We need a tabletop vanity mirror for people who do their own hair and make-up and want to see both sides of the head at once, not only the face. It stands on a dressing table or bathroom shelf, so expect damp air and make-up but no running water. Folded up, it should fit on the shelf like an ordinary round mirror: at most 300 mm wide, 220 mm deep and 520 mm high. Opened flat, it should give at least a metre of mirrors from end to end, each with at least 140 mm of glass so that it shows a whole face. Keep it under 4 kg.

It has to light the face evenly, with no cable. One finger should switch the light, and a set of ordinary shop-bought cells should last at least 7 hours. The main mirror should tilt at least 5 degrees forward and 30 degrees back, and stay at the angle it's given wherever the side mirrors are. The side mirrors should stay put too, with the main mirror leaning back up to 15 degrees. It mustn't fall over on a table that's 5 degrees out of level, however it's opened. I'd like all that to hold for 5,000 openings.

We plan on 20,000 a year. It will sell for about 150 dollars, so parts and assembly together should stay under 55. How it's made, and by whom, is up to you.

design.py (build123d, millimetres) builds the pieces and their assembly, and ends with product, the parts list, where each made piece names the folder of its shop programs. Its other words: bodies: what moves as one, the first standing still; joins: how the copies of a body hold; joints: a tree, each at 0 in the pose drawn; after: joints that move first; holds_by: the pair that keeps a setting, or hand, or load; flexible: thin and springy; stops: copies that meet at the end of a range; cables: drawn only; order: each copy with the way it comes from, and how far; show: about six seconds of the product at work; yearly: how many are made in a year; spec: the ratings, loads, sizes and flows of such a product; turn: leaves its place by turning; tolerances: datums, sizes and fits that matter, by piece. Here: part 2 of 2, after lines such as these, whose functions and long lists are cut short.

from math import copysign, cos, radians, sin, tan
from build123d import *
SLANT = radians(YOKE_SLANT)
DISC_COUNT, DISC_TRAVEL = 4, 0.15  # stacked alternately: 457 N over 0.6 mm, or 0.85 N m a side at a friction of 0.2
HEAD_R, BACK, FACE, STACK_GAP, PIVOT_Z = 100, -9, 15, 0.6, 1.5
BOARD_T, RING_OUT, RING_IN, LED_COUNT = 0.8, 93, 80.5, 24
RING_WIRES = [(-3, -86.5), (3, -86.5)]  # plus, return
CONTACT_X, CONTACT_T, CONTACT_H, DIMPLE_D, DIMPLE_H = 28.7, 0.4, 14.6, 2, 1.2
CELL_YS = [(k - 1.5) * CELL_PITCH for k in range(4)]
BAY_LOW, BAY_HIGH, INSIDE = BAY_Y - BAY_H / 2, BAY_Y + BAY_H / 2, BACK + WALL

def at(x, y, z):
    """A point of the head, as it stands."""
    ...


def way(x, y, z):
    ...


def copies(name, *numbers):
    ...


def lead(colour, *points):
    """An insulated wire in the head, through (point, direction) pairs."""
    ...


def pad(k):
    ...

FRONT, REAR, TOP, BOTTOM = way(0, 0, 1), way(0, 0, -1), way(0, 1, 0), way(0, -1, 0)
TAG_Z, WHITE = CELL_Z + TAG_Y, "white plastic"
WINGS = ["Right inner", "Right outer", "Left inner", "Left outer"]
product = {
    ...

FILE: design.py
    "stops": [
        {"joint": "tilt", "at": -18.5, "between": ["Housing-1", "Yoke-1"]},
        {"joint": "tilt", "at": 174.5, "between": ["Housing-1", "Yoke-1"]},
        {"joint": "right root", "at": 0, "between": ["Right outer tray-1", "Left inner tray-1"]},
        {"joint": "right root", "at": 181.3, "between": ["Right inner tray-1", "Housing-1"]},
        {"joint": "right tip", "at": 0, "between": ["Right outer tray-1", "Right inner tray-1"]},
        {"joint": "right tip", "at": 184, "between": ["Right outer tray-1", "Right inner tray-1"]},
        {"joint": "left root", "at": 0, "between": ["Left outer tray-1", "Housing-1"]},
        {"joint": "left root", "at": 181.3, "between": ["Left inner tray-1", "Housing-1"]},
        {"joint": "left tip", "at": 0, "between": ["Left outer tray-1", "Left inner tray-1"]},
        {"joint": "left tip", "at": 184, "between": ["Left outer tray-1", "Left inner tray-1"]},
    ],
    "cables": [  # long enough to solder with the centre glass standing on its lower edge; tacked with hot melt beside each pad
        lead("red", ((-CONTACT_X, CELL_YS[0], TAG_Z), (-1, 0, 0)), ((-42, -8, 3), (0, 1, 0)), ((-54, -8, 0), (0, -1, 0)), ((-34, -42, 3), (1, -0.6, 0)), (pad(0), (0, 0, 1))),
        lead("black", ((CONTACT_T - CONTACT_X, CELL_YS[3], TAG_Z), (1, 0, 0)), ((32, 22, TAG_Z + 0.7), (1, -0.3, 0)), ((48, -5, 2), (0, -1, 0)), ((34, -42, 3), (-1, -0.6, 0)), (pad(1), (0, 0, 1))),
        *[lead(colour, (pad(2 + k), (0, 0, -1)), ((24 * side, -58, -1), (0, 1, 0)), ((12 * side, -58, -3), (0, -1, 0)), ((*RING_WIRES[k], INSIDE + BOARD_T), (0, -1, -0.5)))
          for k, (colour, side) in enumerate((("red", -1), ("black", 1)))],
    ],
    "order": [
        *[{"group": f"arm {n}", "steps": [{"put": [f"Yoke-{n}"]}, {"put": [f"Pivot sleeve-{n}"], "from": [0, 0, 1], "travel": 20}]} for n in (1, 2)],
        {"put": ["Post-1"]},
        {"put": ["Hub-1"], "from": [0, 0, 1], "travel": 60},
        *[step for n, side in ((1, 1), (2, -1)) for step in (
            {"put": [f"@arm {n}"], "from": [side * cos(SLANT), 0, sin(SLANT)], "travel": 30},
            {"put": [f"Yoke pin-{n}"], "from": [-side * sin(SLANT), 0, cos(SLANT)], "travel": 40})],
        {"put": ["Cap-1"], "from": [0, 0, 1], "travel": 20},
        *[{"put": [name], "from": [0, 0, -1], "travel": 220} for name in ("Post washer-1", "Base-1", "Ballast-1", "Base washer-1", "Tie bolt-1", "Bottom cover-1")],
        {"put": copies("Cover screw", 1, 2, 3, 4), "from": [0, 0, -1], "travel": 20},
        {"put": ["Foot pad-1"], "from": [0, 0, -1], "travel": 20},
        *[{"group": f"contact {n}", "steps": [{"put": [plate]}, {"put": [f"Cell spring-{n}"], "from": [(-1) ** n, 0, 0], "travel": 10}]}
          for n, plate in enumerate([*copies("Bridge contact", 1, 2, 3), "Terminal-2"], 1)],
        {"group": "housing", "steps": [{"put": ["Housing-1"]}, {"put": ["LED ring-1"], "from": FRONT, "travel": 50},
                                       *[{"put": [name], "from": REAR, "travel": 25} for name in ("Terminal-1", *[f"@contact {n}" for n in (1, 2, 3, 4)])]]},
        {"put": ["@housing"], "from": FRONT, "travel": 60},
        {"put": copies("Friction washer", 1, 2), "from": REAR, "travel": 30},
        *[step for n, side in ((1, 1), (2, -1)) for step in (
            {"group": f"stud {n}", "steps": [{"put": [f"Pivot stud-{n}"]}, *[{"put": [name], "from": [side, 0, 0], "travel": 45} for name in (
                *copies("Disc spring", *range(n, 2 * DISC_COUNT + 1, 2)), f"Keyed washer-{n}", f"Friction washer-{n + 2}")]]},
            {"put": [f"@stud {n}"], "path": [[-35 * side, 0, 0], [30 * v for v in FRONT]]},
            {"put": [f"Pivot nut-{n}"], "from": [side, 0, 0], "travel": 20})],
        *[{"put": names, "from": FRONT, "travel": 40} for names in (["Diffuser-1"], copies("Head screw", 1, 2, 3, 4), ["Mirror tape-5"])],
        {"group": "glass", "steps": [{"put": ["Centre mirror-1"]}, {"put": ["Touch board-1"], "from": REAR, "travel": 20}]},
        {"put": ["@glass"], "from": FRONT, "travel": 40},  # the leads are soldered and the light is tried first
        *[{"group": wing, "steps": [{"put": [f"{wing} tray-1"]}, *[{"put": [f"{name}-{n}"], "from": REAR if n % 2 else FRONT, "travel": 20} for name in ("Mirror tape", "Wing mirror")]]}
          for n, wing in enumerate(WINGS, 1)],
        *[step for side, n in (("Left", 3), ("Right", 1)) for step in (  # the knuckles lie in a nest, are reamed in line, and a flat ram presses each pin flush
            {"group": f"{side} pair", "steps": [{"put": [f"@{side} outer"]}, {"put": [f"@{side} inner"], "from": FRONT, "travel": 30},
                                                {"put": [f"Hinge pin-{n + 1}"], "from": TOP, "travel": 80}]},
            {"put": [f"@{side} pair"], "from": FRONT, "travel": 50},
            {"put": [f"Hinge pin-{n}"], "from": TOP, "travel": 80})],

        {"put": copies("Cell", 1, 2, 3, 4), "from": REAR, "travel": 30},  # each goes in minus end first, against its spring
        {"put": ["Battery door-1"], "turn": {"at": at(0, BAY_LOW, BACK), "axis": [-1, 0, 0], "angle": 20}, "path": [way(0, 4, -1.5), way(0, 0, -25)]},
    ],
    "show": [
        {"move": {"right root": 160}, "seconds": 1.2},
        {"move": {"left root": 160}, "seconds": 1.2},
        {"move": {"right tip": 145, "left tip": 145}, "seconds": 1.4},
        {"light": True, "seconds": 0.8},
        {"move": {"tilt": -12}, "seconds": 0.8},
        {"move": {"tilt": 6}, "seconds": 0.8},
    ],
    "tolerances": {"together": [[f"{side} inner tray", other] for side in ("Right", "Left") for other in ("Housing", f"{side} outer tray")]},
    "spec": {"size": [271, 218, 465], "volts": 6, "watts": 1.3, "run_hours": 8},
}
